We service tube mills, and about five customers a year now ask us for the same machine. It's a gantry that takes cut tubes from the saw line, moves them across, and hands them to the operator in batches of four. Today people carry them. Put a small closed press cell at one end too, loaded by hand, that sizes the end of a 100 x 1 x 600 mm steel tube. The open side will stand behind the customer's own fence, which we only connect to. Stops and interlocks need PL d.

The tubes are 600 to 3,200 mm long and 30 to 120 mm outside, with bores of 24 to 115 mm, and weigh up to 50 kg. They arrive lengthwise from the right, on V rollers whose groove bottom is 1,085 mm above the floor. One a minute is enough. Nobody should have to reach below 0.6 m for a finished tube, and emptying a batch mustn't stop the flow. Changing to another length should take hand tools only. If power or air fails, a tube in the air stays up. There's 8.5 by 4.8 m of ordinary concrete floor and 3.4 m of height, 400 V at 32 A, air at 6 bar, and a 3 t crane for putting it up.

I want each one built for under 180,000 euros, with spares that any bearing dealer stocks. We weld, paint, turn, grind, fold and mill ourselves. The mill travels only 600 mm, but long work can hang out of both sides. For the rest we have the usual suppliers: foundries, a forge, gear cutters, laser and tube-bending shops, plastics moulders, printing, galvanising and heat treatment.

## Design

**What the brief comes down to**

The worst tube weighs 50 kg, so 490 N. A batch of four is 200 kg. At one tube a minute the motions can follow one another, so I choose small geared motors over fast axes. Five machines a year won't pay for patterns or moulds.

**1. Getting a tube across without a travelling bridge**

A bridge that travels across the bay would carry a 6 m beam, both heads and their drives to shift one 50 kg tube. I keep the beam fixed and let simple swings do the crossing:
- twelve driven V rollers bring the tube in against a stop;
- forks swing it 800 mm forward, under the beam;
- two heads grip its ends, lift it out and lower it onto a bar with fingers;
- the bar swings down and lays it in a trolley.

The fork shaft lies midway, with the pocket centre 480 mm from it. It swings 56.5° to each side: 480 × sin 56.5° = 400 mm. At either end two flats of the pocket form a V under the tube, so every diameter hangs centred below the cones and only its height changes.

The torque is 50 × 9.81 × 0.40 = 196 Nm, plus about 50 Nm for five forks of some 4 kg each. The servo gearbox gives 320 Nm.

Short tubes don't reach the far forks, and those would hit the movable head. Forks 3 to 5 therefore have tooth clutches and stay behind in their notches. For tubes under 900 mm, fork 2 slides along its keyway to a spare notch.

**2. Holding tubes from 24 to 115 mm bore**

Jaws would need changing with the diameter. A blunt cone covers all bores within 45 mm of its length, so a 50 mm cylinder stroke is enough. The price is a steep flank, 52° to the axis. Half a tube pushes it back with 245 × tan 52° = 314 N, against 1,700 N from a 63 mm cylinder at 6 bar.

The left cone runs out first and latches at full stroke; that is the tube's datum. Check valves hold the right one.

**3. Lifting both ends together**

Two screw hoists would need two synchronised servos. One 1.1 kW motor turning a spline shaft through both heads costs less and can't lose step. Each head has a 10B chain on 95-tooth sprockets, with a pitch radius of 240 mm. With slides of about 80 kg (left) and 50 kg (right), the torque is (50 + 130) × 9.81 × 0.24 = 424 Nm, against 800 Nm rated. An 800 Nm brake sits on the spline shaft itself, so a broken motor chain drops nothing.

The shaft does twist. With 105 kg on the left head the torque is 247 Nm. Over 3,818 mm that gives 247,000 × 3,818 / (80,000 × 440,000) = 0.0268 rad, or 6 mm at the chain. Empty it is about 5 mm. The 5 mm cone tip has 9.5 mm of room in a 24 mm bore, so it enters despite this twist. The fork shaft twists too: under a 600 mm tube of 50 kg by 196,000 × 2,400 / (80,000 × 250,000) = 0.024 rad, or 11 mm at the pocket. The fork servo must stop that much early.

**4. Beam and length setting**

The beam is a 300 x 200 x 8 box. The movable head and half a tube, about 3.0 kN at mid-span, bend it 0.7 mm. The head runs on two size 35 rails. A servo drives it by rack and a 60 mm pinion: 65 Nm / 0.03 m is about 2,150 N, more than the cone's peak thrust of 1,870 N.

Our mill travels 600 mm, so each rail's seat is made of seven 560 mm strips. They are milled after welding, with a 3 mm shoulder that the rail is pressed against.

**5. A trolley on an ordinary floor**

Two profile rails 3.7 m apart would fight each other on site concrete. One size 25 rail guides the trolley, on a strip that is levelled with jack screws and grouted. The far end rolls on a flat bar.

The bar needs 50 × 9.81 × 0.44 = 216 Nm for the tube and about 35 Nm for its fingers and their strip; its motor gives 450 Nm.

**6. Handing over without bending down**

The trolley's pocket floors are only 320 mm high, too low to unload by hand. The trolley therefore runs forward between the two combs of a floor frame, and its tubes pass 23 mm above their teeth. Two chains raise the frame's rear end while its wheels stay on the floor, and it becomes a rack, tilted 79°. The teeth still rise about 18° towards the operator, so tubes stay in.

The combs take the four front tubes; the fifth pocket keeps a reject. While the four front pockets fill, the raised rack clears the trolley by about 140 mm, so filling goes on. The fifth can be filled only with the rack down.

With some 300 kg of frame and carriages, the lift needs at most (200 + 300) × 9.81 × 0.076 = 373 Nm, against 500 Nm.

Left bare, the left chain would run within reach of anyone at the press door. Both chains therefore stand behind fixed 3 mm guards, screwed to the cam plates and idler cheeks.

**7. The press cell**

A 10 mm wall, cut away round the fixed head, stands between the cell and the bay. Split dies close on the tube, and a 98.4 mm punch stretches its 98 mm bore by 0.4 %. At 250 MPa the wall presses on the punch with 250 × 1 / 49 = 5.1 MPa. Over the 8 mm land that is 12.6 kN, and a friction of 0.1 makes 1.3 kN. The entry taper adds to that; the cylinder gives 4.2 kN. A back stop takes the thrust.

The sliding door's safety switch dumps the cell's air. It also takes the torque off the bay's drives and dumps the bay's air, because the dividing wall is open for 550 mm in front of the fixed head's case and has a window behind the roller line. The bay goes on once the door is shut and the operator has confirmed it.

**Making**

- Frame, beam and arms: mostly S355 hollow section and plate, sawn or laser-cut, then welded. Walls too thin for their threads get tapped bosses, welded flush.
- Brackets, cheeks and covers: laser-cut S235, folded only for end guard, roof and valance.
- Hubs, rollers, axles and cones: turned. Feed rollers, head idlers and floor wheels share the sealed 6205 bearing, on ground seats.
- Beam rack, setting pinion, dies and punch: 42CrMo4. The trolley's rack and pinion are C45.
- Fence posts and fork rollers: turned acetal.
- Bought: geared motors, servos, cylinders, chains, rails, bearing units and all cabinet modules.

**Cables and hoses**

The cabinet stands in the back of the cell. Motor and signal cables leave through its top, the signal cables onto a ladder. An energy chain behind the beam feeds the movable head. Junction boxes gather most of the sensor leads.

**Assembly and service**

1. Set up the cell's two welded portals; bolt in ties, cable ladder and back sheet.
2. Level and grout the floor rail; fit trolley and bar.
3. Build press and heads on the beam, lift it in as one, and close the bay with the end frame.
4. Fit roller line and forks, then the lift's cam plates and the roof frame.
5. Fit the hoist's countershaft, the lift and the floor frame, then the lift's chain guards.
6. Fit cabinet, cables, air, door and table.

The feed, fork, bar and trolley motors slide off their shaft ends once their screws are out. The lift and hoist motors come out with their shafts. The chains open at a connecting link.

**Check against the brief**

- **Infeed:** met; 1,050 mm to the roller axes plus 35 mm of groove radius is 1,085 mm.
- **Length:** met. Small bores sit further out on both cones. At 24 mm the tube starts 38 mm beyond the length stop, so a 3,200 mm tube ends 160 + 38 + 3,200 = 3,398 mm from the dividing wall. The head's outer stop lets the tip of the drawn-back right cone go out to 3,405 mm, clear of the bore; with 40 mm less, the longest such tube would be about 3,170 mm. The energy chain's fixed end is placed to suit, and its loop stays 21 mm off the end sheet.
- **Bores, outsides and 50 kg:** met by the figures above, with that correction to the forks; their V pocket is 140 mm wide, for tubes up to 120 mm.
- **One a minute:** the motions add up to about 23 s a tube, plus about 7 s as its share of a batch change. That leaves about 30 s in which the bay can stand while the press is loaded; to be tested.
- **Reach:** met; the lowest tube lies about 0.7 m high at full lift.
- **Flow while emptying:** missed as it stands. The trolley keeps filling if the rack is empty before the next four tubes are ready. But the raised rack stands on the line where the customer's fence begins, so that fence must let someone empty it without stopping the bay. As the trolley works 140 mm behind them, the bay also needs an interlocked screen that shuts behind the raised rack; its fit has to be worked out. None of the cures still asked for in this text is in the model that follows, and it can't be released without them.
- **Change of length:** met; fingers, cradles, combs, floor wheels and fork 2 are held by screws, and the head is set by its servo.
- **Tube stays up:** missed for long stops. Brakes, end lock and check valves are provided and have to be tested, but the right grip relies on trapped air, so it won't hold for days. Its cylinder needs a spring-applied rod lock for the 32 mm rod, whose length has to be settled with the maker. The head's outer stop must then move out by as much, within the 116 mm left between the hubs on the spline shaft, and the energy chain's fixed end as far towards the cell, or its loop strikes the end sheet.
- **Space:** met, 7.62 x 4.32 x 3.01 m in work. A single cabinet door would swing 800 mm out at the back and need 5.12 m while the floor frame is down. The cabinet therefore has two 400 mm leaves, with touch panel, fan and stop button on one of them: 4.32 + 0.40 = 4.72 m.
- **Supply:** met; 5.5 kW is well within 32 A, or √3 × 400 × 32 = 22 kVA, and the cylinders are sized at 6 bar.
- **Crane:** the beam with heads and press is estimated at 1.5 t; to be weighed. The roof frame is lowered in from 0.9 m above, so its top would reach 3.9 m, and the lift shaft from 0.6 m above, so its motor would reach 3.5 m; ways in under 3.4 m have to be worked out.
- **Press:** sizing to be tested. The size wanted and the tubes' tolerance have to be asked for first, as the punch is only 0.4 mm over the bore.
- **Closed cell and PL d:** to be tested. With the door open a hand can reach into the bay through the dividing wall, so the door stops the bay too. The nearest moving part, the press's upper die, lies about 350 mm from the door's opening; in the bay it is the floor frame's left arm, about 420 mm away round the post. At 1.6 m/s a hand gets to the die in 0.35 / 1.6 = 0.22 s, and everything must stand still by then. That time and the circuits have to be validated; if it can't be kept, the door needs a guard lock. The bay's dump valve has one channel and must get two, like the cell's. The fence plugs in at the rear tie.
- **Spares:** met for bearings, chains and guide blocks; missed for the controls, servos, geared motors with encoders, end-lock and air-over-oil cylinders, tooth clutches, shaft brakes, rod locks and rail clamps, which come from their makers. Would you keep one of each on your shelf?
- **Cost:** not costed; suppliers' prices and our hours have to be set against the 180,000 euros. One hoist motor, chains instead of screws, and sawn and laser-cut steel serve it.

**Weak spots still open**

- The hoist stops with the cones at 670 mm, which suits 100 mm tubes. A 30 mm tube drops about 37 mm onto the fingers. The fingers need soft pads, as the thrust rails leave the hoist no more travel.
- A 600 mm tube rides on a single roller for 60 mm of every 330 mm pitch. If its nose dips too far at creep speed, slide bars must go between the rollers, clear of the forks.
- A broken head chain isn't caught. Each slide needs a spring-applied rail clamp that shuts whenever the bay stops and holds well over 105 × 9.81 = 1,030 N, so it can't fall on someone setting fingers. Whether a clamp passes the saddle, 38 mm from the rail's middle, is still to be checked.
- The beam's rail seats need careful alignment each time the beam is moved along the mill. So do the ram's two seats: they lie 800 mm apart, too far for one set-up.

design.py (build123d, millimetres) builds the pieces and their assembly, and ends with product, the parts list, where each made piece names the folder of its shop programs. Its other words: bodies: what moves as one, the first standing still; joins: how the copies of a body hold; joints: a tree, each at 0 in the pose drawn; stops: copies that meet at the end of a range; loops: pins that close a linkage; couples: gears, screws, belts and cables; followers: pushed along until they touch; cables: drawn only; order: each copy with the way it comes from, and how far; show: about six seconds of the product at work; stands: false if it is held, hung or bolted down; mounted: what a wall, door or bench holds; along: threaded on before the wire is fixed; pushed: stays until it is moved on; carries: the load of its use; yearly: how many are made in a year; spec: the ratings, loads, sizes and flows of such a product; drives: what moves each axis; tools: tool points with their payload. Part 1 of 6:

FILE: design.py
"""Gantry handling machine for tubes: a press cell, a roller line with forks, two gripping heads, a lowering bar and floor cradles.

X runs along the bay from the cell wall, Y back from the front of the posts, Z up.
"""
import math
from contextlib import contextmanager

from build123d import *


# Hollow sections: width, height, wall
POST, TIE, BEAM, BEARER = (120, 120, 6), (100, 150, 3), (200, 300, 8), (80, 200, 5)
RAIL, SQUARE, DEEP, MEMBER, SILL = (80, 120, 3), (80, 80, 4), (80, 140, 5), (60, 120, 5), (120, 120, 3)
LIGHT_POST, COLUMN, LEG, APRON, SASH = (120, 120, 4), (100, 100, 8), (60, 60, 3), (60, 140, 3), (40, 80, 3)

# Frame
BAY, CELL, DEPTH, HEIGHT, EAVES, SLOPE = 4200, 1750, 2800, 3000, 2550, 42
P, WALL, SHEET, FOOT, TAB = POST[0], 10, 3, 20, 10
PORTAL_X = (-WALL - 1.5 * P - CELL, -WALL - P / 2, BAY + P / 2)
CELL_X = PORTAL_X[0] + P / 2
SILL_Z, MULLION_Y, SHEET_INSET = 110, 1510, 27
RUN = (HEIGHT - EAVES) / math.tan(math.radians(SLOPE))
EAVES_MITRE, RIDGE_MITRE = (90 - SLOPE) / 2, SLOPE / 2
EAVES_CUT, RIDGE_CUT = (P / 2 * math.tan(math.radians(a)) for a in (EAVES_MITRE, RIDGE_MITRE))
KNEE_LENGTH = math.hypot(RUN, HEIGHT - EAVES) - EAVES_CUT - RIDGE_CUT
BRACE_CUT = EAVES_CUT / math.sin(math.radians(SLOPE))
BRACE_X, CROSS_X, HANGER_Y = CELL - WALL + P / 2, 3425, 210
CROSS, CROSS_RISE = (40, 140, 3), 90
TIE_Z, TIE_Y, TOP_TIE, STUB = EAVES - TIE[1] / 2, (TIE[0] / 2, DEPTH - P / 2), (550, HEIGHT - TIE[1] / 2), 90
TIE_SCREWS, RAIL_SCREWS = [(125, -20), (125, 20)], [(0, -90), (0, 90)]
LINE_SCREWS = [(y, z) for y in (-28, 28) for z in (-90, 90)]
REAR_TAB_Z, CELL_SCREWS = EAVES - 50, [(-20, -100), (20, -100)]
BACK_LAP, BACK_Z = 80, (50, EAVES - 20)
BACK_SCREWS = [(x, z) for x in PORTAL_X[:2] for z in (150, 700, 1250, 1800, 2350)]
REAR_RAIL_Y, REAR_RAIL_Z = DEPTH - P / 2, (300, 870, 1160, 1440)
ROOF_T, ROOF_R, ROOF_GAP, ROOF_WIDTH = 2, 3, 1, CELL + 2 * P
ROOF_SCREWS = (150, 750)  # from the middle of the roof
GUARD, GUARD_AT, GUARD_R = (1280, 1680, 70), (640, 1015), 4
HATCH, HATCH_AT, HATCH_R = (840, 1030), (620, 955), 130
GUARD_STUDS = [(y, z) for y in (160, 1200) for z in (260, 1820)]
COLLAR = GUARD[2] + SHEET_INSET - SHEET
GUARD_RELIEF, JUNCTION_X, CONDUIT_END = 9, 2440, 60

# Profile rails: width, height, counterbore, its floor, screw; blocks: width, length, height, screw grid, thread depth
GUIDE = {25: (23, 22, 11, 13, 6), 35: (34, 29, 14, 17, 8)}
BLOCK = {25: (48, 84, 36, 35, 9), 35: (70, 112, 55, 50, 12)}
GUIDE_GRID, GUIDE_PLAY = {25: 60, 35: 80}, 0.05
LIGHT_GRID = 240  # the lightly loaded rails of lift, trolley and door take a screw in every fourth hole; the others are left out

# Shafts, keys to DIN 6885, flange bearings (side, bolt grid, height, flange, bolt hole), chains to ISO 606 (pitch, teeth)
SHAFT, FIT, KEY, MIDDLE_KEY, LONG_KEY, KEY_DEPTH, HUB_WALL = 40, 0.04, (12, 8, 36), 56, 100, 5, 10
KEYWAY, KEY_TOP, TAPPED, HUB_BORE, SERVO_BORE, SPIGOT = 3.3, SHAFT / 2 - KEY_DEPTH + KEY[1], 26, 44, 70, 20
FLANGE = {40: (130, 102, 51, 15, 14), 70: (193, 152, 75, 22, 19)}
BALL_BEARING, PRESS, SLIP, FLOAT = (25, 52, 15), 0.012, 0.02, 1  # 6205; the turning hubs are ground to N6, the fixed axles to g6
MOTOR_WIDTH, MOTOR_LUG, MOTOR_GRID, SERVO_GRID = 160, 19, 165 / math.sqrt(2), 102
HUB_KEY, OUTPUT_KEY = MIDDLE_KEY / 2 - 5, MOTOR_WIDTH - 32  # the middle of the key, from a sprocket's teeth and from a geared motor's flange
FEED_WHEEL, LIFT_WHEEL = (12.7, 24), (19.05, 25)
SMALL_WHEEL, LARGE_WHEEL, HEAD_WHEEL = (15.875, 19), (15.875, 57), (15.875, 95)
ATTACHMENT = {15.875: (12, 1.6, 5), 19.05: (15, 1.8, 6)}  # K2 links by pitch: pitch line to the tabs' face, plate, screw
TENSIONER, RIDER = (100, 30, 100, 88), 70  # arm, its angle to the strand, foot to chain, foot to screw head
MODULE, RACK, BACKLASH, BEAM_RACK, TROLLEY_RACK = 2, 20, 0.15, 480, 320  # the racks by their teeth
TOOTH = math.pi * MODULE
STOP, STOP_SCREWS, BUFFER, BUFFER_AT = (60, 8, 70), [(38, 20), (38, 50)], 30, 40

# Tapped bosses, welded flush into walls that are thinner than their thread: diameter and length by thread
BOSS = {6: (14, 12), 12: (24, 18), 16: (32, 20)}
BOSS_HOLE = {size: d + 0.3 for size, (d, _) in BOSS.items()}

# Main beam and heads; u counts from a head's inner cheek toward the middle of the bay
BEAM_X, BEAM_LENGTH, BEAM_Y, BEAM_Z, PAD = CELL_X + 40, 6000, 950, 1685, (200, 410, 20)
BEAM_FRONT, BEAM_BACK = BEAM_Y - BEAM[0] / 2, BEAM_Y + BEAM[0] / 2
PAD_SCREWS = [(y, z) for y in (-60, 60) for z in (-178, 178)]
STRIP, TRACK_X, TRACK_LENGTH, TRACK_GAUGE = (15, 80), 130, 3920, 290
STRIP_LENGTH = 560  # a strip is butted from lengths that the mill's travel spans
STRIP_EDGE, SHOULDER = 25, 3  # from the rail's middle to the strip's outer edge; the datum shoulder that the rail is pressed against
SADDLE_Y, SADDLE_U, SADDLE_H, SADDLE_T, SADDLE_BLOCKS = BEAM_FRONT - STRIP[0] - BLOCK[35][2], 175, 380, 20, 120
HEAD_X, SET_RANGE, TUBE_SETTING = (-70, 2360), (-1370, 1270), 1130  # for tubes of 600 to 3200, also with the smallest bore; set for one of 3100
HEAD_R, HEAD_LOW, HEAD_TOP, CHEEK, CASE = 280, 1000, 2300, 8, 102
OUTER_U, CHAIN_U = -2 * CHEEK - CASE, -CHEEK - CASE / 2
CASE_SPACERS = [(y, z) for y in (-130, 130) for z in (350, 980)]
HUB, HUB_ENDS, HUB_SCREWS = 70, (-155, 140), [(x, y) for x in (-34, 34) for y in (-34, 34)]
SPLINE, SPLINE_X = (8, 46, 54, 9), (-420, 4245)  # ISO 14: splines, root, tip, width
SLIDE_Y, SLIDE_RAIL, SLIDE_BLOCKS, FACE_Y = 722, (920, 1480), (1360, 2030), 630
SLIDE_U, SLIDE_T, CARRIER_Z, CARRIER_SCREWS = BLOCK[25][2], 12, (1410, 1965), [(60, 0), (140, 0)]
GRIP_Z, HOIST_RANGE = 1050, (-380, 280)
THRUST_Y, THRUST_RAIL, THRUST_BLOCK = 910, (725, 745), 1148  # a second rail, behind the cone, takes the grip's thrust
CASE_WEB, GIRDER, GIRDER_Z = (15, 100, 38), (100, 100, 4), 1425  # thickness, depth, depth beside the sprocket
LINK_Z, DOG = (1450, 1450 + 30 * HEAD_WHEEL[0]), 40  # the slide hangs on two attachment links
SAFETY_SCREWS, SAFETY_BRAKE = [(130, 35), (-35, 130), (-130, -35), (35, -130)], (240, 110, 12)
CARRIER_T, RAIL_STOP = 16, (20, 48, 25)
SET_PINION, SET_TEETH, SET_RACK_Z, SERVO_Y = 2560, 30, 1690, 1107
SET_RACK_X, SET_STOP_Z = SET_PINION - 248 * TOOTH, 1600
SET_STOPS = ((HEAD_X[1] + SET_RANGE[0], 1), (HEAD_X[1] - OUTER_U + SET_RANGE[1], -1))
COUNTER, COUNTER_CHAIN_X = (4, 2258), 4100  # centres for a chain of 158 links
BRAKE_X, BRAKE_SCREWS = 3830, [(3590, 2140), (3590, 2200)]
COVER_SCREWS, VALVE_SCREWS = [(0, 295), (-190, 20), (190, 20)], [(-45, 0), (45, 0)]
VALVE_AT, BOX_AT, SWITCH_SCREWS = (0, 100), (190, 1180), [(-12, 0), (12, 0)]
FEELER_SCREWS = [(-50, -165), (-80, -215)]
FEELER_AT, COVER_R, SEAT, SLIDE_POST = (-165, -292), 225, BEAM_FRONT - SADDLE_Y, (1100, 1145)
SPLINE_GRIP, SPLINE_PLAY, IDLER_HUB, BRAKE_HUB, SERVO_SHAFT, PINION = 120, 0.06, 82, 140, 25, 38
SET_Z, OPENING, POST_U, GUSSET_U = SET_RACK_Z + RACK - MODULE + MODULE * SET_TEETH / 2, 215, {"left": 245, "right": 140}, 180
TRAY, LOOP_D, LOOP_X, LOOP_Z = (1635, 1890), 40, (2740, 3500), (1937, 2167)  # the energy chain and what it lies on
TRAY_SCREWS = [(MULLION_Y - TRAY[0], z) for z in (-22, 22)]

# Air cylinders: bore, side, length, stroke, screw grid, screw, rod, rod thread, rod's reach when drawn back
GRIP_CYLINDER = (63, 80, 100, 50, 56.5, 8, 32, 16, 17)  # screw grid to ISO 21287
DATUM_CYLINDER = (63, 80, 112, 50, 56.5, 8, 32, 16, 5)
RAM_CYLINDER = (100, 115, 480, 250, 89, 10, 25, 20, 290)  # ISO 15552
PUNCH_CYLINDER = (100, 130, 600, 80, 89, 10, 25, 20, 35)
CAP_THREAD, ROD_THREAD, ROD_PITCH = 17, 20, 1.5  # the rod ends are M16 x 1.5 and M20 x 1.5, as in ISO 15552

# Roller line and forks
LINE_Y, LINE_Z, ROLLER_PITCH, LOBES = 1750, 1050, 330, 8
ROLLER_X = [160 + ROLLER_PITCH * k for k in range(12)]
SIDE_Y, SIDE_Z, SIDE_X, SIDE_T = (1670, 1935), (960, 1105), (60, 3900), 10
ROLLER_LENGTH, ROLLER_VEE, CHAIN_Y = 235, 120, (1884, 1908)
LINE_BEAM, FORK_SHAFT, FORK_R, FORK_LEAN, FORK_RANGE = (1340, 715), (1350, 885), 480, 9.5, (-47, 66)
FORK_X = [ROLLER_X[0] + ROLLER_PITCH * (2 * k + 0.5) for k in range(5)]
FIN_X, FIN_T, FORK_SPAN, FORK_T, FORK_HUB = [x + 34 for x in FORK_X], 12, 88, 6, 60
FORK_SHAFT_X, FIN_CABLE = (FORK_X[0] - 70, FIN_X[-1] + FIN_T + LONG_KEY + 4), (1420, 740)
FORK_SCREWS, FORK_TIPS, FORK_ROLLER = [(-14, -92), (14, -92)], [(-86, 20), (86, 20)], 30
POCKET_R, POCKET_VEE = 70, 22  # the pocket's flats lie round this radius; at each end of the swing two of them are a V under the tube
# The first two forks are keyed. The others have clutches: one that the tube doesn't reach stays in its notch, clear of the movable head.
# For tubes under 900 the second fork is slid along its keyway to the spare notch, where a sensor reports it.
CLUTCHED, SPARE_X, NOTCH = FORK_X[2:], FORK_X[0] + ROLLER_PITCH, (150, 1071.5)
CLUTCH, CLUTCH_TAB = (18, 62, 102), (-10, -12)  # where coil, ring and arm begin; the screw of the coil's tab
CLUTCH_SCREWS = [(x, y) for x in (-35, 35) for y in (-35, 35)]
FENCES, LOW_SIDE = (110, 760, 1480, 2700, 2880, 3350), (3100, 1080)  # the posts stand behind the line, since the tube leaves to the front
FEED_MOTOR, CONDUIT = (470, 1856, 2242), (2660, 2320)  # centres for a chain of 218 links
FEED_SHAFT, FEED_CABLE, FORK_BAR, FENCE = (245, (25, 219)), (1960, 2370), (50, 25), 97
SERVO_KEY = LONG_KEY / 2 + 2
TUBE_END, ARRIVAL, ARRIVAL_CABLE = 160, (90, 140), (1850, 1120)  # the tube stops 5 short of the left cone
SLOW_AT, SPARE_Z, LINE_BOX = (LINE_Y, 930), 1000, (1560, 860)  # on the second cross plate, the front side plate, the first cross plate
FENCE_Y, CONDUIT_HANGERS = 32, (200, 1500, 2800, 4000)

# Lowering bar
BAR, BAR_X, BAR_SWING = (520, 570), (60, 4000), 55
BAR_STUB, IDLE_STUB, STUB_IN, BAR_DISC = 440, 320, 120, (120, 15)  # the stubs' lengths, and how far they go into the bar
BAR_MOTOR_X, TORQUE_ARM, TORQUE_BUSH, BAR_CABLE = -78, 250, (12, 32, 20), (380, 460)
FINGER_X = (450, 1050, 1450, 2350, 3050)  # set by hand, clear of cradles, combs and head
FINGER_STRIP, FINGER_ROW, FINGER_PITCH, FINGER_SCREW_Z = (12, 60), (250, 3250), 50, 15
BAR_KEY, BAR_STRIP, SHORT_STRIP, FINGER_EYE = STUB_IN + BAR_X[0] - BAR_MOTOR_X + OUTPUT_KEY, (900, 1750), 1100, (442, 21)

# Cradle trolley
POCKET_PITCH, POCKET_Y, CRADLE_X, CRADLE_T, TROLLEY_RANGE = 300, 750, (1645, 2560), 10, (-1400, 300)
POCKET_Z = (320, 490)  # floor and tips; the tubes pass over the teeth of the lowered combs
# One rail guides the trolley. Its strip is set to the pinion's mesh by jack screws, anchored and grouted; the far end rolls on a flat bar.
FLOOR_X, FLOOR_STRIP, FLOOR_Y, FLOOR_RAIL = (85, 3790), (100, 8), (470, 2880), (570, 2200)
GROUT, STATIONS, WHEEL_STRIP, WHEEL_RAIL = 5, [125 + 360 * k for k in range(7)], (60, 8), (30, 12)
JACK_SCREWS, ANCHORS = ([(y + way * s * 18, s * 36) for y in STATIONS for s in (-1, 1)] for way in (1, -1))
TROLLEY_Y, TROLLEY_Z, TROLLEY_BLOCKS, TAIL = 2000, 100, (2130, 2400), 390
MEMBER_X, MEMBER_Y, RACK_X, RUNNER_Y, CRADLE_FRONT, CRADLE_SCREWS = 160, 560, 140, 835, 740, (900, 1400, 1900)
SUPPORT, SUPPORT_Y, SLEEVE, SLEEVE_LENGTH, SLEEVE_SCREWS = (80, 30), 785, (80, 140, 8), 120, [(-40, 60), (40, 60)]
TROLLEY_TEETH, TROLLEY_RACK_Z = 70, 205
TROLLEY_PINION = (860, TROLLEY_RACK_Z + RACK - MODULE + MODULE * TROLLEY_TEETH / 2)
TROLLEY_RACK_Y = TROLLEY_PINION[0] - 52 * TOOTH
TROLLEY_STOPS = ((TROLLEY_Y + TROLLEY_RANGE[0], 1), (TROLLEY_Y + MEMBER[0] + TAIL + TROLLEY_RANGE[1], -1))
TROLLEY_SHAFT, SHOE, SHOE_T = (342, (22, 318)), 45, 6
END_WHEEL, LIFTING_X = (TROLLEY_BLOCKS[0], WHEEL_STRIP[1] + WHEEL_RAIL[1] + SUPPORT[0] / 2), 230

# Floor frame and its lift; v counts outward from the outer face of a cam plate
CAM_T, CAM_FRONT, CAM_SCREWS = 12, -330, [(75, z) for z in (200, 750, 1300, 1850)]
WEB, WEB_V, ARM_BOSS, ARM_BUSH, PIN_COLLAR = 20, 6, 60, 46, (63, 18)
TRACK_ROLLER, THRUST_WASHER = (20, 52, 20.6), (70, 3)  # each pin has one roller in the cam plate and one in the carriage's web
NECK = 2 * (TRACK_ROLLER[2] + THRUST_WASHER[1])
NECK_V = WEB_V + WEB / 2 - 1.5 * TRACK_ROLLER[2] - THRUST_WASHER[1]
PIN, PIN_D, DOGLEG = (-50, 75), 40, [(-50, 75), (-50, 950), (-228, 1420)]
STRIP_SCREWS = [(-110, 200), (10, 200), (-110, 850), (10, 850), (-248, 1475)]
LIFT_SHAFT, LIFT_IDLER_Z, LIFT_MOTOR_X, LIFT = (-200, 2465), 350, (BAY - MOTOR_WIDTH) / 2, 1290
LIFT_CHAIN_V, LIFT_RAIL_V, LIFT_RAIL, LIFT_BLOCKS = 55, 75, (120, 1720), (180, 480)
ARM_V, ARM_T, TUBE, TUBE_AT = -90, 25, (139.7, 4), (-1150, 82)
WHEEL, WHEEL_Y, LUG_X, COMB_X = (210, 60), -1340, (120, 1560, 2575, 4005), (1520, 2670)
COMB_T, KEY_BAR, RING, LOBE, EYE_PLAY = 15, (12, 20), 80, 110, 3  # the eyes pass a tube at the limit of EN 10219
COMB_RIB, COMB_RIB_Y, COMB_RIB_Z = (20, 40, 2), (130, 1450), -45
PIN_LENGTH, TOE, PLATE_HALF, LIFT_SHAFT_END = NECK_V - ARM_V + ARM_T + 1.5, 115, 200, LIFT_CHAIN_V + 12
LIFT_KEYS = (HUB_KEY - LIFT_CHAIN_V, LIFT_MOTOR_X + OUTPUT_KEY, BAY + LIFT_CHAIN_V - HUB_KEY)
COUNTER_KEYS = (CAM_T + OUTPUT_KEY, BRAKE_X + BRAKE_HUB - LONG_KEY / 2, COUNTER_CHAIN_X - HUB_KEY)
COUNTER_START, SHELF = CAM_T + 2, (160, 190)
CAM_SLOTS, CAM_HOLE = [((-180, 1935), (-180, 2110)), ((-50, 1935), (-50, 2110)), ((-250, 1570), (-100, 1705))], (-180, 350)
RIB, ANCHOR_Z, WHEEL_GAP, WASHER = (38, 10, 1475), 420, 3, 2.5
CHAIN_GUARD = (192, 378)  # where its front and its side begin
GUARD_SCREWS, CHEEK_SCREWS = (250, 800, 1400, 2000, 2500), [(-270, 396), (-60, 396)]

# Cell press, door, table and cabinet
PRESS_X, PRESS_Y, PRESS_COLUMNS, COLUMN_Y, COLUMN_Z = -900, 448, (-1250, -450), 616, (1000, 2180)
RAM_X, RAM_Z, RAM_RAIL, RAM_BLOCKS, RAM_STRIP = (-1500, -150), 1690, (1470, 520), (-110, 110), (10, 40)
RAM_SHUT, DIE_RELIEF = -60, 0.5  # the dies close on the tube before their faces meet, with 50 of the cylinder's stroke left
RAM_RANGE = (RAM_SHUT - 2 * DIE_RELIEF, 140)
BED_Z, TOOL_Z, TOOL_T, DIE, DIE_BORE, DIE_SCREWS = 1095, 1390, 15, (170, 70, 60), 100, (-68, 68)
# The press is loaded by hand through the door. It sizes the sawn end of a tube 100 x 1 x 600 by stretching it 0.4 % into the die
BLANK, LAND, SIZING_BORE, STRIPPER, STRIPPER_SCREWS = 600, 98.4, 100.5, (99, 8), [(-40, -56), (40, -56)]
REST_X, PUNCH_X, BACK_STOP_X = -480, -1115, PRESS_X - DIE[2] / 2 + BLANK + 2
DIE_SINK, STOCK_X, STOCK_Z, STAY_X, STAY_LEAN = 30, (-1000, -360), 765, -830, 33
GUIDE_AT, GUIDE_Z, GUIDE_ARM, GUIDE_LEG = (-1925, 330), 660, 300, 230
DOOR_X, DOOR_Z, DOOR_Y, DOOR_TRAVEL = (-1995, -225), (120, 2410), -40, 1150
DOOR_TRACK, DOOR_TRACK_X, DOOR_RAIL, DOOR_RAIL_Z = (75, 100, 10), (-3205, -140), (-3100, 2800), 2470
HANGER_X, HANGER_W = (-1890, -360), 100
JAMB_Y, JAMB_T, JAMB_CABLE_X = 14, 6, -160
TRACK_TOP, VALANCE, VALANCE_SCREWS, DOOR_SWITCH = 2528, (85, 115), (-3100, -2150, -1200, -250), (DOOR_X[1] + 20.2, 2100)
DOOR_STOPS = ((HANGER_X[0] - HANGER_W / 2 - DOOR_TRAVEL, 1), (HANGER_X[1] + HANGER_W / 2, -1))
LIGHT = ((DOOR_X[1] - DOOR_X[0] - 3 * SASH[1]) / 2, (DOOR_Z[1] - DOOR_Z[0] - 3 * SASH[1]) / 2)
HANDLE_SCREWS = (LIGHT[0] - 150, LIGHT[0] - 20)
TABLE_X, TABLE_Y, TABLE_Z, SHELF_Z = (-2710, -2090), (70, 570), 755, 175
CABINET, CABINET_AT = (800, 1800, 380), (-600, 2420, 0)
PANEL_SCREWS = [(x, y) for x in (-335, 335) for y in (215, 1665)]
DRIVE_X, DRIVE_Y, DIN_Y, DIN_SCREWS = [-270 + 90 * k for k in range(7)], 1450, (1100, 800, 500, 280), (-300, 300)
WALL_VALVE, WALL_DUMP, WALL_AIR, WALL_BOX, WALL_EARTH = (1600, 1300), (1740, 1300), (1900, 1300), (1420, 1520), (2120, 1650)
STOP_BUTTON_Z, REAR_BUTTON_Z, PANEL_Z, DRIVE_SCREWS = 1250, 1600, 22, [(0, -114), (0, 114)]
JAMB_BUTTON, BAY_BUTTON, PENDANT_Z = (-180, 1400), (20, 1600), 1500
FAN, FAN_Z, SCREEN, SCREEN_Z = 125, 300, (260, 200), 1440
LEAF_X = CABINET[0] / 4  # the middle of the door leaf that carries fan, panel and stop button
GROMMET, SUPPLY_X, SUPPLY_Z = 40, (CABINET_AT[0], CABINET_AT[0] + 60), 1900
LADDER_X, LADDER_Z, LADDER_T, RUNGS = (-850, -280), 1980, 6, (1060, 1340, 1552, 2050, 2400, 2780)
LADDER_SCREWS = [(x, LADDER_Z - 25) for x in (-800, -330)]
BEARER_SCREWS = [(MULLION_Y - RUNGS[2], TRAY[1] + z - LADDER_Z + SASH[1] / 2) for _, z in TRAY_SCREWS]
PANEL_T, GLAND, GLAND_AT, EARTH_Z, SIGNAL_X = 5, (620, 160), 190, 600, [-238 + 28 * k for k in range(17)]
MOTOR_DEPTH, BRAKE_DEPTH, SIGNAL_DEPTH = 135, 185, 240  # where the cables rise, from the cabinet's back
GLAND_HOLES = {12: [(x, MOTOR_DEPTH) for x in DRIVE_X], 9: [(x, BRAKE_DEPTH) for x in (DRIVE_X[1] - 15, DRIVE_X[1] + 15)], 18: [(0, SIGNAL_DEPTH)],
               6: [(x, SIGNAL_DEPTH) for x in SIGNAL_X]}
MODULES = ({"Isolator": -285, "Breakers": -190},
           {"Power supply": -285, "PLC": -200, "Safety controller": 115, "Contactors": 175},
           {"Terminals": -260},
           {"Mains filter": -270, "Relays": -130, "Braking resistors": 110})

X, Y, Z = Vector(1, 0, 0), Vector(0, 1, 0), Vector(0, 0, 1)
S235, S355, C45, TEMPERED = "mild steel S235", "structural steel S355", "steel C45", "alloy steel 42CrMo4"
DARK, YELLOW, TEAL, ORANGE = "#3b3b3e paint", "#ecd35e paint", "#6f9fa8 paint", "#e07a4a paint"
BLACK, ZINC, BRIGHT, GREY = "#1c1c1f paint", "zinc steel", "steel", "light grey plastic"
CUT = Mode.SUBTRACT
PIECES = {}


def made(name, finish=DARK, material=S235, **more):
    """Enters a made piece in the parts list."""
    PIECES[name] = {"folder": name.lower().replace(" ", "_"), "material": material, "finish": finish, **more}
    return lambda make: make


def bought(name, what, finish=BRIGHT, grams=None, threads=(), material="steel"):
    """Enters a bought piece in the parts list."""
    PIECES[name] = {"bought": what, "finish": finish, "material": material}
    PIECES[name].update({k: v for k, v in (("grams", grams), ("threads", list(threads))) if v})
    return lambda make: make


def thread(d, start, end, male=False, fine=None):
    pitch = fine or {5: 0.8, 6: 1, 8: 1.25, 10: 1.5, 12: 1.75, 16: 2, 20: 2.5}[d]
    return {"male": male, "d": d, "pitch": pitch, "from": list(start), "to": list(end)}


def set_thread(z, bore=SHAFT):
    return [thread(8, (bore / 2 + HUB_WALL, 0, z), (bore / 2, 0, z))]


def hub_threads(z):
    return set_thread(z) + [thread(8, (0, SHAFT / 2 + HUB_WALL, z), (0, KEY_TOP, z))]


# ---------------------------------------------------------------- Features

def grid(a, b=None, at=(0, 0)):
    return [(at[0] + i * a / 2, at[1] + j * (b or a) / 2) for i in (-1, 1) for j in (-1, 1)]


def moved(points, x, y):
    return [(p[0] + x, p[1] + y, *p[2:]) for p in points]


SADDLE_SCREWS = [p for centre in grid(2 * SADDLE_BLOCKS, TRACK_GAUGE) for p in grid(BLOCK[35][3], at=centre)]
SLIDE_SEATS = [(SLIDE_Y, z) for z in SLIDE_BLOCKS] + [(THRUST_Y, THRUST_BLOCK)]
SLIDE_SCREWS = [p for y, z in SLIDE_SEATS for p in grid(BLOCK[25][3], at=(y - BEAM_Y, z - GRIP_Z))]
RAM_SCREWS = [p for z in RAM_BLOCKS for p in grid(BLOCK[25][3], at=(z, 0))]
SHOE_SCREWS = [p for y in TROLLEY_BLOCKS for p in grid(BLOCK[25][3], at=(y - TROLLEY_Y - MEMBER[0], 0))]
FINGER_SCREWS = [(s * FINGER_PITCH / 2, FINGER_SCREW_Z) for s in (-1, 1)]
RAIL_ENDS = [(SLIDE_Y, SLIDE_RAIL[0] - RAIL_STOP[0] / 2), (SLIDE_Y, sum(SLIDE_RAIL) + RAIL_STOP[0] / 2)]
WALL_HOLES = [FIN_CABLE, FEED_CABLE, CONDUIT, (TRAY[0], LOOP_Z[0]), ARRIVAL_CABLE, BAR_CABLE]
ROOF_HOLES = [(x, s * (CELL + P) / 2) for x in ROOF_SCREWS for s in (-1, 1)]


def rect(x0, x1, y0, y1, r=0):
    return [(x0, y0, r), (x1, y0, r), (x1, y1, r), (x0, y1, r)]


def centred(w, h, r=0, at=(0, 0)):
    return moved(rect(-w / 2, w / 2, -h / 2, h / 2, r), *at)


def sketch(corners):
    """An outline through corners (x, y) or (x, y, radius)."""
    with BuildSketch(mode=Mode.PRIVATE) as s:
        Polygon(*[c[:2] for c in corners], align=None)
        for x, y, *r in corners:
            if r and r[0]:
                fillet(s.vertices().sort_by_distance((x, y, 0))[0], r[0])
    return s.sketch


def plate(corners, z1, z0=0, on=Plane.XY, mode=Mode.ADD):
    extrude(on.offset(z0) * sketch(corners), z1 - z0, dir=on.z_dir, mode=mode)


def rods(d, z0, z1, points=((0, 0),), on=Plane.XY, mode=Mode.ADD):
    with Locations(*[on.location * Pos(x, y, (z0 + z1) / 2) for x, y in points]):
        Cylinder(d / 2, abs(z1 - z0), mode=mode)


def holes(d, points=((0, 0),), z0=-1, z1=30, on=Plane.XY):
    rods(d, z0, z1, points, on, CUT)


def window(corners):
    plate(corners, 30, -1, mode=CUT)


def turned(profile, on=Plane.XY):
    """A body of revolution from (radius, z) corners."""
    revolve(on * (Plane.XZ * sketch(profile)), Axis(on.origin, on.z_dir))


def tube(section, length, start=0, end=0):
    """A hollow section along Z; start and end are mitres."""
    w, h, t = section
    more = w if start or end else 0
    plate(centred(w, h, 2 * t), length + more, -more)
    plate(centred(w - 2 * t, h - 2 * t, t), length + more, -more, mode=CUT)
    if more:
        a, b = (w * math.tan(math.radians(m)) for m in (start, end))
        plate([(-w, -a), (w, a), (w, length + b), (-w, length - b)], h, -h, Plane.XZ, Mode.INTERSECT)


def wall_holes(section, face, d, points):
    """Holes (across, along) in the wall "+x", "-x", "+y" or "-y" of a hollow section."""
    w, h, t = section
    sign = 1 if face in ("+x", "-y") else -1
    half, plane = (w / 2, Plane.YZ) if "x" in face else (h / 2, Plane.XZ)
    holes(d, points, sign * (half - t - 1), sign * (half + 1), plane)


def band(path, width):
    """The corners of a round-ended strip along a path with one bend."""
    a, b, c = (Vector(*p) for p in path)
    r, d0, d1 = width / 2, (b - a).normalized(), (c - b).normalized()
    n0, n1 = Z.cross(d0) * r, Z.cross(d1) * r
    mid = (n0 + n1) / (1 + d0.dot(d1))
    a, c = a - d0 * r, c + d1 * r
    corners = [(a - n0, r - 1), (b - mid, 200), (c - n1, r - 1), (c + n1, r - 1), (b + mid, 200), (a + n0, r - 1)]
    return [(p.X, p.Y, radius) for p, radius in corners]


def keyseats(places, length=KEY[2]):
    with BuildSketch(Plane.XZ.offset(KEY_DEPTH - SHAFT / 2), mode=Mode.PRIVATE) as seats:
        with Locations(*[(0, z) for z in places]):
            SlotOverall(length, KEY[0], rotation=90)
    extrude(seats.sketch, KEY[1], dir=Y, mode=CUT)


def shaft(length):
    r = (SHAFT - FIT) / 2
    turned([(0, 0), (r - 0.3, 0), (r, 0.3), (r, length - 0.3), (r - 0.3, length), (0, length)])


def hub_bore(z0, z1, screw_z, bore=SHAFT, key=KEY[0], wall=HUB_WALL):
    """An H7 bore with its keyway toward +Y, an M8 set screw from +X, and another one over a 12 mm key."""
    holes(bore, z0=z0, z1=z1)
    holes(8, [(0, screw_z)], 0, bore / 2 + wall + 1, Plane.YZ)
    if key:
        plate(rect(-key / 2, key / 2, 0, bore / 2 + KEYWAY), z1, z0, mode=CUT)
    if key == KEY[0]:
        holes(8, [(0, screw_z)], -bore / 2 - wall - 1, 0, Plane.XZ)


def keyed_shaft(length):
    shaft(length)
    plate(rect(-KEY[0] / 2, KEY[0] / 2, SHAFT / 2 - KEY_DEPTH, SHAFT), length, mode=CUT)


def rail_holes(length, pitch=LIGHT_GRID):
    n = int((length - 20) // pitch)
    return [length / 2 + pitch * (k - n / 2) for k in range(n + 1)]


def stop_holes(face, way):
    """(across, along) of the screws of a stop whose buffer faces that way."""
    return [(z - STOP[2] / 2, face - way * (BUFFER + x)) for x, z in STOP_SCREWS]


def floor_stop_holes():
    return [(y - FLOOR_Y[0], x) for end in TROLLEY_STOPS for x, y in stop_holes(*end)]


def pitch_radius(wheel):
    return wheel[0] / 2 / math.sin(math.pi / wheel[1])


def seat_radius(wheel):
    return pitch_radius(wheel) - 0.45 * wheel[0]


def sprocket(wheel, z=0):
    pitch, teeth = wheel
    r = seat_radius(wheel)
    rods(2 * r, z - 5, z + 5)
    flank = [(-0.3, r - 1), (-0.08, r + 0.72 * pitch), (0.08, r + 0.72 * pitch), (0.3, r - 1)]
    angles = [(2 * math.pi * (k + f) / teeth, radius) for k in range(teeth) for f, radius in flank]
    plate([(radius * math.cos(a), radius * math.sin(a)) for a, radius in angles], z + 3, z - 3)


def chain(first, second, span):
    """A roller chain round two sprockets along X, as a plain loop with a groove for the teeth"""
    pitch = first[0]
    for more, half, mode in ((0.9 * pitch, 0.55 * pitch, Mode.ADD), (0.05, pitch, CUT), (0.78 * pitch, 3.5, CUT)):
        a, b = seat_radius(first) + more, seat_radius(second) + more
        c = (a - b) / span
        s = math.sqrt(1 - c * c)
        with BuildSketch(mode=Mode.PRIVATE) as loop:
            with BuildLine():
                left = ThreePointArc((a * c, a * s), (-a, 0), (a * c, -a * s))
                right = ThreePointArc((span + b * c, -b * s), (span + b, 0), (span + b * c, b * s))
                Line(left @ 1, right @ 0)
                Line(right @ 1, left @ 0)
            make_face()
        extrude(loop.sketch, half, both=True, mode=mode)


def link_way(wheel, strand, start, end):
    pitch, y = wheel[0], strand * pitch_radius(wheel)
    plate(rect(start - pitch, end + pitch, y - 0.17 * pitch, y + 0.17 * pitch), pitch, -pitch, mode=CUT)


def attachment(wheel):
    """A connecting link whose two pins pass through the chain, and whose plates are bent out as tabs."""
    pitch, (face, t, screw) = wheel[0], ATTACHMENT[wheel[0]]
    inner = 0.56 * pitch
    rods(0.32 * pitch, -inner - t, inner + t, [(-pitch / 2, 0), (pitch / 2, 0)], Plane.YZ)
    side = [(inner, -0.45 * pitch), (inner + t, -0.45 * pitch), (inner + t, face - t), (1.5 * pitch, face - t), (1.5 * pitch, face), (inner, face)]
    for s in (-1, 1):
        plate([(s * x, z) for x, z in side[::s]], 0.95 * pitch, -0.95 * pitch, Plane.XZ)
    holes(screw + 0.4, grid(2 * pitch, pitch), face - t, face)


def dog(wheel, width, length):
    """A block whose end is tapped for the tabs of a K2 attachment link."""
    face, _, screw = ATTACHMENT[wheel[0]]
    plate(centred(width, DOG), length - face)
    holes(screw, grid(2 * wheel[0], wheel[0]), 0, 16)


def tensioner_place(start, end, wheels, axis, strand, along, inside=False):
    """The foot of a tensioner whose rider bears on a strand (1: left of the way from start to end), that far along it."""
    line, side = Vector(end) - Vector(start), -strand if inside else strand
    slope = math.degrees(math.asin((pitch_radius(wheels[1]) - pitch_radius(wheels[0])) / line.length))
    across = strand * pitch_radius(wheels[0]) + side * (0.45 * wheels[0][0] + RIDER / 2 - 0.05 * inside)
    rider = Location(Plane(start, x_dir=line, z_dir=axis)) * Rot(0, 0, strand * slope) * Pos(along, across)
    return rider * Rot(0, 0, -side * TENSIONER[1]) * Pos(-TENSIONER[0], 0, -TENSIONER[2])


# Both stand on the slack strand.
COUNTER_TENSIONER = tensioner_place((COUNTER_CHAIN_X, *COUNTER), (COUNTER_CHAIN_X, BEAM_Y, HEAD_TOP), (SMALL_WHEEL, LARGE_WHEEL), -X, -1, 650, True)
FEED_TENSIONER = tensioner_place((FEED_MOTOR[0], CHAIN_Y[1], FEED_MOTOR[2]), (ROLLER_X[0], CHAIN_Y[1], LINE_Z), (FEED_WHEEL, FEED_WHEEL), -Y, -1, 820)


def gear(teeth, width):
    """Involute spur teeth, 20 degrees, the first on +X."""
    r = MODULE * teeth / 2
    base, root, tip = r * math.cos(math.radians(20)), r - 1.25 * MODULE, r + MODULE

    def involute(radius):
        a = math.acos(min(base / radius, 1))
        return math.tan(a) - a

    def flank(k, radius, side):
        a = 2 * math.pi * k / teeth + side * ((TOOTH / 2 - BACKLASH) / (2 * r) + involute(r) - involute(radius))
        return radius * math.cos(a), radius * math.sin(a)

    with BuildSketch(mode=Mode.PRIVATE) as s:
        with BuildLine():
            for k in range(teeth):
                ThreePointArc(*[flank(k, q, -1) for q in (root, r, tip)])
                Line(flank(k, tip, -1), flank(k, tip, 1))
                ThreePointArc(*[flank(k, q, 1) for q in (tip, r, root)])
                Line(flank(k, root, 1), flank(k + 1, root, -1))
        make_face()
    extrude(s.sketch, width, dir=Z)


def rack_screws(teeth):
    return [(k * TOOTH, 8) for k in range(20, teeth, 40)]


def rack(teeth):
    flank, half, root = math.tan(math.radians(20)), TOOTH / 4 + BACKLASH / 2, RACK - 2.25 * MODULE
    low, high = half - 1.25 * MODULE * flank, half + MODULE * flank
    tooth = [(low, root), (high, RACK), (TOOTH - high, RACK), (TOOTH - low, root)]
    row = [p for k in range(teeth) for p in moved(tooth, k * TOOTH, 0)]
    plate([(teeth * TOOTH, root), (teeth * TOOTH, 0), (0, 0), (0, root), *row], RACK)
    holes(6.6, rack_screws(teeth))


def splines(play=0):
    n, root, tip, width = SPLINE
    half, corners = width / 2 + play, []
    foot = math.sqrt((root / 2 + play) ** 2 - half ** 2)
    for k in range(n):
        c, s = math.cos(2 * math.pi * k / n), math.sin(2 * math.pi * k / n)
        tooth = ((foot, -half), (tip / 2 + play, -half), (tip / 2 + play, half), (foot, half))
        corners += [(x * c - y * s, x * s + y * c) for x, y in tooth]
    return corners


def bearing_seats(length):
    """The inside of a hub on two 6205 bearings, from its far end back to z = 0."""
    r, w = (BALL_BEARING[1] - PRESS) / 2, BALL_BEARING[2]
    return [(r + 1, length), (r, length - 1), (r, length - w), (HUB_BORE / 2, length - w), (HUB_BORE / 2, w),
            (r, w), (r, 1), (r + 1, 0)]


def axle(length, start, hub, spigot=0):
    """A fixed axle for a hub that begins at start, tapped M10 at both ends. Its shoulder locates the first bearing; the second floats."""
    r, a, b = (BALL_BEARING[0] - SLIP) / 2, start + BALL_BEARING[2], start + hub - BALL_BEARING[2] - FLOAT
    tip = (SPIGOT + 2 * PRESS) / 2 if spigot else r
    shoulder = [(r, length - spigot), (tip, length - spigot)] if spigot else []
    turned([(0, 0), (r - 1, 0), (r, 1), (r, a), (15, a), (15, b), (r, b), *shoulder, (tip, length - 1), (tip - 1, length), (0, length)])
    holes(10, z0=0, z1=TAPPED)
    holes(10, z0=length - TAPPED, z1=length)


def rail_section(size, play=0):
    w, h = GUIDE[size][0] / 2 + play, GUIDE[size][1]
    side = [(w, 0), (w, 0.3 * h), (w - 3, 0.45 * h), (w - 3, 0.6 * h), (w, 0.75 * h), (w, h + play)]
    return side + [(-y, z) for y, z in reversed(side)]


def guide_rail(size, length, pitch=LIGHT_GRID):
    _, h, head, floor, screw = GUIDE[size]
    plate(rail_section(size), length, on=Plane.YZ)
    points = [(x, 0) for x in rail_holes(length, pitch)]
    holes(screw + 1, points)
    holes(head, points, floor, h)


def guide_block(size):
    w, length, h, screws, deep = BLOCK[size]
    plate(centred(length, w, 3), h, 6)
    plate(rail_section(size, GUIDE_PLAY), length, -length, Plane.YZ, CUT)
    holes(GUIDE[size][4], grid(screws), h - deep, h)


def block_threads(size):
    _, _, h, screws, deep = BLOCK[size]
    return [thread(GUIDE[size][4], (x, y, h), (x, y, h - deep)) for x, y in grid(screws)]


def flange_housing(bore):
    side, screws, height, t, hole = FLANGE[bore]
    plate(centred(side, side, 14), t)
    turned([(0, t), (bore / 2 + 32, t), (bore / 2 + 28, height - 15, 5), (0, height - 15)])
    holes(bore + 2 * HUB_WALL + 0.1, z1=height)
    holes(hole, grid(screws))


def flange_insert(bore):
    height = FLANGE[bore][2]
    rods(bore + 2 * HUB_WALL, 2, height)
    hub_bore(0, height, height - 7, bore, key=0)


def gearmotor(half, nose, d, reach):
    """A helical-bevel gear case round the Z axis, with its finned motor, fan cowl and terminal box along +X."""
    mid, cowl = MOTOR_WIDTH / 2, reach - 0.3 * (reach - nose)
    along = Plane((0, 0, mid), x_dir=Y, z_dir=X)
    plate([(-half, -half, 25), (nose, -half, 12), (nose, half, 12), (-half, half, 25)], MOTOR_WIDTH)
    rods(110, MOTOR_WIDTH, MOTOR_WIDTH + 4)
    r = d / 2
    turned([(0, nose), (r - 14, nose), (r - 14, nose + 25), (r, nose + 25), (r, nose + 40), (r - 9, nose + 40),
            (r - 9, cowl), (r, cowl), (r, reach, 16), (0, reach)], along)
    for angle in range(0, 180, 20):
        plate(centred(d - 2, 5), cowl, nose + 40, Plane(along.location * Rot(0, 0, angle)))
    plate(centred(105, 100, 12, (nose + 90, 0)), mid + r + 55, mid)
    holes(SHAFT + 2 * HUB_WALL + 0.1, z1=MOTOR_WIDTH + 5)
    holes(11, grid(MOTOR_GRID))
    holes(19, grid(MOTOR_GRID), MOTOR_LUG, MOTOR_WIDTH)


def hollow_output(length=MOTOR_WIDTH + 20):
    rods(SHAFT + 2 * HUB_WALL, 1, length)
    hub_bore(0, length, length - 8)


def servo(bore_depth=70):
    """A planetary gear head on its square flange, with the motor, brake and encoder behind it."""
    plate(centred(130, 130, 10), 15)
    rods(105, 15, 110)
    plate(centred(100, 100, 22), 235, 110)
    turned([(0, 235), (42, 235), (42, 280, 8), (0, 280)])
    plate(rect(45, 75, -16, 16, 4), 225, 190)
    holes(13.5, grid(SERVO_GRID))
    holes(SERVO_BORE + 0.1, z1=bore_depth)


def cylinder_body(sizes):
    bore, side, length, stroke, screws, screw, rod, *_ = sizes
    cap = min(length / 4, 120)
    plate(centred(side - 8, side - 8, 16), length)
    for z in (0, length - cap):
        plate(centred(side, side, 8), z + cap, z)
    holes(bore, z0=length - 35 - stroke, z1=length - 15)
    holes(rod + 0.1, z0=length - 15, z1=length)
    for z in (0, length - CAP_THREAD):
        holes(screw, grid(screws), z, z + CAP_THREAD)


def cylinder_rod(sizes):
    bore, _, length, stroke, _, _, rod, tip, reach = sizes
    rods(bore - 0.1, length - 35 - stroke, length - 15 - stroke)
    rods(rod, length - 15 - stroke, length + reach)
    rods(tip, length + reach, length + reach + ROD_THREAD)


def cylinder_threads(sizes):
    length, screws, screw = sizes[2], sizes[4], sizes[5]
    return [thread(screw, (x, y, a), (x, y, b)) for x, y in grid(screws) for a, b in ((0, CAP_THREAD), (length, length - CAP_THREAD))]


def rod_thread(sizes):
    shoulder = sizes[2] + sizes[8]
    return [thread(sizes[7], (0, 0, shoulder), (0, 0, shoulder + ROD_THREAD), True, ROD_PITCH)]


def din_module(width, height, depth, count=1):
    """A row of modules that clip on a 35 mm top-hat rail (EN 60715)."""
    side = [(height / 2, 3), (height / 2, 0.65 * depth), (23, 0.65 * depth), (23, depth)]
    plate(side + [(-y, z) for y, z in reversed(side)], width * count, on=Plane.YZ)
    claw = [(17, 2), (17, 6.45), (17.55, 6.45), (17.55, 7.5)]
    plate(claw + [(-y, z) for y, z in reversed(claw)], width * count, on=Plane.YZ, mode=CUT)
    for k in range(1, count):
        plate(centred(1, height + 2, at=(width * k, 0)), depth, depth / 2, mode=CUT)


def keyed_eye(y, z, width=0):
    """An eye on the front tube and its key bar, with its play away from the load; one that has a width takes an M12 set screw."""
    shift, half = EYE_PLAY / 2 / math.sqrt(2), KEY_BAR[1] / 2
    holes(TUBE[0] + EYE_PLAY + 0.2, [(y + shift, z + shift)])
    window(moved(rect(0, TUBE[0] / 2 + KEY_BAR[0] + EYE_PLAY + 1, -half - 2, half + 0.1), y, z))
    window(moved([(60, -half - 17), (77, -half), (77, half), (60, half + 17)], y, z))  # clears the key bar's weld beads
    if width:
        holes(12, [(z, width / 2)], y, y + LOBE + 1, Plane.YZ)


def spacer(length):
    rods(32, 0, length)
    holes(BALL_BEARING[0] + 0.1)


def fork_arm(r):
    top = FORK_R + FORK_SCREWS[0][1] - FORK_BAR[1] / 2
    plate([(r, -r, r - 10), (r, 40, 45), (22, 110, 60), (15, top), (-15, top), (-22, 110, 60), (-r, 40, 45), (-r, -r, r - 10)], TAB)
    holes(SHAFT + 2 * HUB_WALL + 0.3)


def grommet(t):
    r, lip = GROMMET / 2, GROMMET / 2 + 0.7
    turned([(r - 5, -4), (lip, -4), (lip, 0), (r, 0), (r, t), (lip, t), (lip, t + 4), (r - 5, t + 4)])


def front_sheet():
    low, back = SILL_Z + P / 2, MULLION_Y - P / 2
    plate([(P, low), (back, low), (back, HEIGHT - P), (RUN + 2 * RIDGE_CUT, HEIGHT - P), (P, EAVES - 2 * EAVES_CUT)], ROOF_T)


def rear_sheet():
    low, front, back = SILL_Z + P / 2, MULLION_Y + P / 2, DEPTH - P
    plate([(front, low), (back, low), (back, EAVES - 2 * EAVES_CUT), (DEPTH - RUN - 2 * RIDGE_CUT, HEIGHT - P),
           (front, HEIGHT - P)], ROOF_T)


def cheek():
    """A side of a head's chain case, about the lower sprocket."""
    span = HEAD_TOP - HEAD_LOW
    plate(rect(-HEAD_R, HEAD_R, 0, span), CHEEK)
    rods(2 * HEAD_R, 0, CHEEK, [(0, 0), (0, span)])
    window(moved(rect(SADDLE_Y - SADDLE_T - BEAM_Y, 130, -OPENING, OPENING, 8), 0, BEAM_Z - HEAD_LOW))
    holes(HUB + 6, [(0, span)])
    holes(BOSS_HOLE[16], grid(FLANGE[HUB][1], at=(0, span)))
    window(rect(-5.5, 5.5, -18, 13, 5))  # to tension the chain


def boss(size):
    rods(BOSS[size][0], 0, BOSS[size][1])
    holes(size)


def post():
    tube(POST, EAVES - EAVES_CUT - FOOT, end=EAVES_MITRE)


def cell_holes(face, front):
    """In a post of the cell: for the bosses of a short tie and, at the rear, for the screws of the back sheet."""
    wall_holes(POST, face, BOSS_HOLE[12], moved(CELL_SCREWS, P / 2 - TIE_Y[0] if front else 0, TIE_Z - FOOT))
    if not front:
        wall_holes(POST, "+x", 6, [(0, z - FOOT) for x, z in BACK_SCREWS if x == PORTAL_X[0]])


def top_screws():
    """(y, z) of the screws of the front and the rear top tie."""
    front = moved(TIE_SCREWS, *TOP_TIE)
    return front + [(DEPTH - y, z) for y, z in front]


def lift_post(face, rail_across):
    post()
    wall_holes(POST, "+x", 6, [(rail_across, LIFT_RAIL[0] - FOOT + z) for z in rail_holes(LIFT_RAIL[1])])
    wall_holes(POST, face, BOSS_HOLE[12], [(P / 2 - y, z - FOOT) for y, z in CAM_SCREWS])


def header(cell_face=None, bay_face=None):
    start = RUN + RIDGE_CUT
    tube(POST, DEPTH - 2 * start, -RIDGE_MITRE, RIDGE_MITRE)
    points = [(z - HEIGHT + P / 2, y - start) for y, z in top_screws()]
    if cell_face:
        wall_holes(POST, "+x", 6, [(0, DEPTH / 2 - start + s * z) for s in (-1, 1) for z in ROOF_SCREWS])
        wall_holes(POST, cell_face, BOSS_HOLE[12], points)
    if bay_face:
        wall_holes(POST, bay_face, BOSS_HOLE[12], points[:len(TIE_SCREWS)])


def cam_plate():
    y, z = LIFT_SHAFT
    plate([(CAM_FRONT, FOOT), (110, FOOT), (110, 2360), (210, 2400), (210, EAVES), (y + 24, EAVES), (y + 24, z - 24, 23),
           (y - 24, z - 24, 23), (y - 24, EAVES), (CAM_FRONT, EAVES)], CAM_T)
    window(band(DOGLEG, TRACK_ROLLER[1] + 0.8))
    holes(6, [(z, CAM_T / 2) for z in GUARD_SCREWS], CAM_FRONT - 1, CAM_FRONT + 16, Plane.YZ)  # in the front edge, for the chain guard
    holes(13.5, CAM_SCREWS)
    holes(12, grid(FLANGE[SHAFT][1], at=LIFT_SHAFT) + moved(TIE_SCREWS, TIE_Y[0], TIE_Z))
    holes(8, STRIP_SCREWS)


def rear_screws():
    """(y, z) of the screws of the rear tie and rails."""
    return ([(TIE_Y[1] + y, REAR_TAB_Z - x) for x, y in TIE_SCREWS]
            + [p for z in REAR_RAIL_Z for p in moved(RAIL_SCREWS, REAR_RAIL_Y, z)])


# ---------------------------------------------------------------- Frame and sheets

@made("Foot")
def make_foot():
    with BuildPart() as piece:
        plate(centred(160, 240, 15), FOOT)
        holes(22, [(0, -88), (0, 88)])  # for M16 anchors
    return piece.part


@made("Long foot")
def make_long_foot():
    with BuildPart() as piece:
        plate(rect(-80, 80, CAM_FRONT - P / 2 - 10, 120, 15), FOOT)
        holes(22, [(0, -330), (0, 88)])  # for M16 anchors
    return piece.part


@made("Corner post", DARK, S355)
def make_corner_post():
    with BuildPart() as piece:
        post()
        cell_holes("-y", front=False)
    return piece.part


@made("Button post", DARK, S355)
def make_button_post():
    with BuildPart() as piece:
        post()
        cell_holes("+y", front=True)
        wall_holes(POST, "-y", 6, [(0, level - FOOT + z) for level in (STOP_BUTTON_Z, PENDANT_Z) for z, _ in VALVE_SCREWS])
    return piece.part


@made("Left lift post", DARK, S355)
def make_left_lift_post():
    with BuildPart() as piece:
        lift_post("+y", P / 2 + WALL - LIFT_RAIL_V)
        cell_holes("-y", front=True)
    return piece.part


@made("Right lift post", DARK, S355)
def make_right_lift_post():
    with BuildPart() as piece:
        lift_post("-y", LIFT_RAIL_V - P / 2)
        wall_holes(POST, "-y", 13.5, [(P / 2 - y, z - FOOT) for y, z in grid(FLANGE[SHAFT][1], at=COUNTER) if y > 0])  # for screw tips
    return piece.part


@made("Rail post", DARK, S355)
def make_rail_post():
    with BuildPart() as piece:
        post()
        wall_holes(POST, "+y", BOSS_HOLE[12], moved(rear_screws(), -REAR_RAIL_Y, -FOOT))
        wall_holes(POST, "+x", 6, [(0, REAR_BUTTON_Z - FOOT + z) for z, _ in VALVE_SCREWS])
    return piece.part


@made("Wall post", DARK, S355)
def make_wall_post():
    with BuildPart() as piece:
        post()
        wall_holes(POST, "-y", BOSS_HOLE[12], moved(rear_screws(), -REAR_RAIL_Y, -FOOT))
        cell_holes("+y", front=False)
    return piece.part


@made("Knee", DARK, S355)
def make_knee():
    with BuildPart() as piece:
        tube(POST, KNEE_LENGTH, -EAVES_MITRE, RIDGE_MITRE)
    return piece.part


@made("Brace knee", DARK, S355)
def make_brace_knee():
    with BuildPart() as piece:
        tube(POST, KNEE_LENGTH - BRACE_CUT, SLOPE - 90, RIDGE_MITRE)
    return piece.part


@made("Cell header", DARK, S355)
def make_cell_header():
    with BuildPart() as piece:
        header("+y")
    return piece.part


@made("Wall header", DARK, S355)
def make_wall_header():
    with BuildPart() as piece:
        header("-y", "+y")
    return piece.part


@made("Brace header", DARK, S355)
def make_brace_header():
    with BuildPart() as piece:
        header()
    return piece.part


@made("End header", DARK, S355)
def make_end_header():
    with BuildPart() as piece:
        header(bay_face="-y")
    return piece.part


@made("Small boss", DARK, S355)
def make_small_boss():
    with BuildPart() as piece:
        boss(6)
    return piece.part


@made("Boss", DARK, S355)
def make_boss():
    with BuildPart() as piece:
        boss(12)
    return piece.part


@made("Large boss", DARK, S355)
def make_large_boss():
    with BuildPart() as piece:
        boss(16)
    return piece.part


@made("Sill", DARK, S355)
def make_sill():
    with BuildPart() as piece:
        tube(SILL, DEPTH - 2 * P)
    return piece.part


@made("Mullion", DARK, S355)
def make_mullion():
    with BuildPart() as piece:
        tube(LIGHT_POST, HEIGHT - SILL_Z - 1.5 * P)
        wall_holes(LIGHT_POST, "+x", BOSS_HOLE[6], [(0, TRAY[1] + z - SILL_Z - P / 2) for _, z in TRAY_SCREWS])
    return piece.part


@made("Beam bearer", DARK, S355)
def make_beam_bearer():
    with BuildPart() as piece:
        tube(BEARER, MULLION_Y - 1.5 * P)
    return piece.part

@made("Beam pad")
def make_beam_pad():
    with BuildPart() as piece:
        plate(centred(*PAD[:2], 10), PAD[2])
        holes(20, PAD_SCREWS)
    return piece.part


@made("Short tie", DARK, S355)
def make_short_tie():
    with BuildPart() as piece:
        tube(TIE, CELL - 2 * TAB)
    return piece.part


@made("Left top tie", DARK, S355)
def make_left_top_tie():
    with BuildPart() as piece:
        tube(TIE, CELL - TAB)
    return piece.part


@made("Right top tie", DARK, S355)
def make_right_top_tie():
    with BuildPart() as piece:
        tube(TIE, BAY - TAB - BRACE_X - P / 2)
    return piece.part


@made("Front tie", DARK, S355)
def make_front_tie():
    with BuildPart() as piece:
        tube(TIE, BAY - 2 * (CAM_T + TAB))
    return piece.part


@made("Rear tie", DARK, S355)
def make_rear_tie():
    with BuildPart() as piece:
        tube(TIE, BAY - 2 * TAB)
    return piece.part


@made("Box pad")
def make_box_pad():
    with BuildPart() as piece:
        plate(centred(120, 60, 5), TAB)
        holes(6, VALVE_SCREWS)
    return piece.part


@made("Tie stub", DARK, S355)
def make_tie_stub():
    with BuildPart() as piece:
        tube(TIE, STUB)
    return piece.part


@made("Tie cap")
def make_tie_cap():
    with BuildPart() as piece:
        plate(centred(*TIE[:2], 2 * TIE[2]), SHEET)
    return piece.part


@made("Tie tab")
def make_tie_tab():
    with BuildPart() as piece:
        plate(rect(-50, 150, -75, 75, 10), TAB)
        holes(13.5, TIE_SCREWS)
    return piece.part


@made("Cell tab")
def make_cell_tab():
    with BuildPart() as piece:
        plate(rect(-TIE[0] / 2, TIE[0] / 2, -125, TIE[1] / 2, 5), TAB)
        holes(13.5, CELL_SCREWS)
    return piece.part


@made("Rail tab")
def make_rail_tab():
    with BuildPart() as piece:
        plate(centred(90, 220, 10), TAB)
        holes(13.5, RAIL_SCREWS)
    return piece.part


@made("Line tab")
def make_line_tab():
    with BuildPart() as piece:
        plate(centred(90, 220, 10), TAB)
        holes(13.5, LINE_SCREWS)
    return piece.part


@made("Rear rail", DARK, S355)
def make_rear_rail():
    with BuildPart() as piece:
        tube(RAIL, BAY - 2 * TAB)
    return piece.part


@made("Upper rear rail", DARK, S355)
def make_upper_rear_rail():
    with BuildPart() as piece:
        tube(SQUARE, BAY - 2 * TAB)
    return piece.part


@made("Cross brace", DARK, S355)
def make_cross_brace():
    with BuildPart() as piece:
        tube(CROSS, DEPTH - 60)
    return piece.part


@made("Brace foot")
def make_brace_foot():
    with BuildPart() as piece:
        plate(rect(-CROSS[0] / 2 - CROSS_RISE, CROSS[0] / 2, -CROSS[1] / 2, CROSS[1] / 2), TAB)
    return piece.part


@made("Brake hanger")
def make_brake_hanger():
    with BuildPart() as piece:
        plate(moved([(3355, EAVES + CROSS_RISE), (3285, 2480), (3285, 2385), (3470, 2105), (3630, 2105, 10),
                     (3630, 2255, 10), (3530, 2255), (3530, 2480), (3495, EAVES + CROSS_RISE)], -CROSS_X, -EAVES), TAB)
        holes(10, moved(BRAKE_SCREWS, -CROSS_X, -EAVES))
    return piece.part


@made("Lift motor bracket")
def make_lift_motor_bracket():
    with BuildPart() as piece:
        plate([(-90, -90, 20), (-LIFT_SHAFT[0] + 100, -110, 10), (-LIFT_SHAFT[0] + 100, -65), (-LIFT_SHAFT[0], -65), (-LIFT_SHAFT[0], 85),
               (24, 85), (24, -24, 23), (-24, -24, 23), (-24, 85), (-90, 85, 20)], CAM_T)
        holes(10, grid(MOTOR_GRID))
    return piece.part


@made("Bracket shelf")
def make_bracket_shelf():
    with BuildPart() as piece:
        plate(rect(0, SHELF[0], 0, SHELF[1], 5), TAB)
    return piece.part


@made("Conduit", "#c9cacd paint")
def make_conduit():
    with BuildPart() as piece:
        rods(25, 0, BAY - 2 * CONDUIT_END)
        holes(21, z1=BAY)
    return piece.part


@made("Conduit hanger")
def make_conduit_hanger():
    with BuildPart() as piece:
        plate([(-25, -25, 20), (25, -25, 20), (90, EAVES - TIE[1] - CONDUIT[1]), (-25, EAVES - TIE[1] - CONDUIT[1])], TAB)
        holes(25.3)
    return piece.part
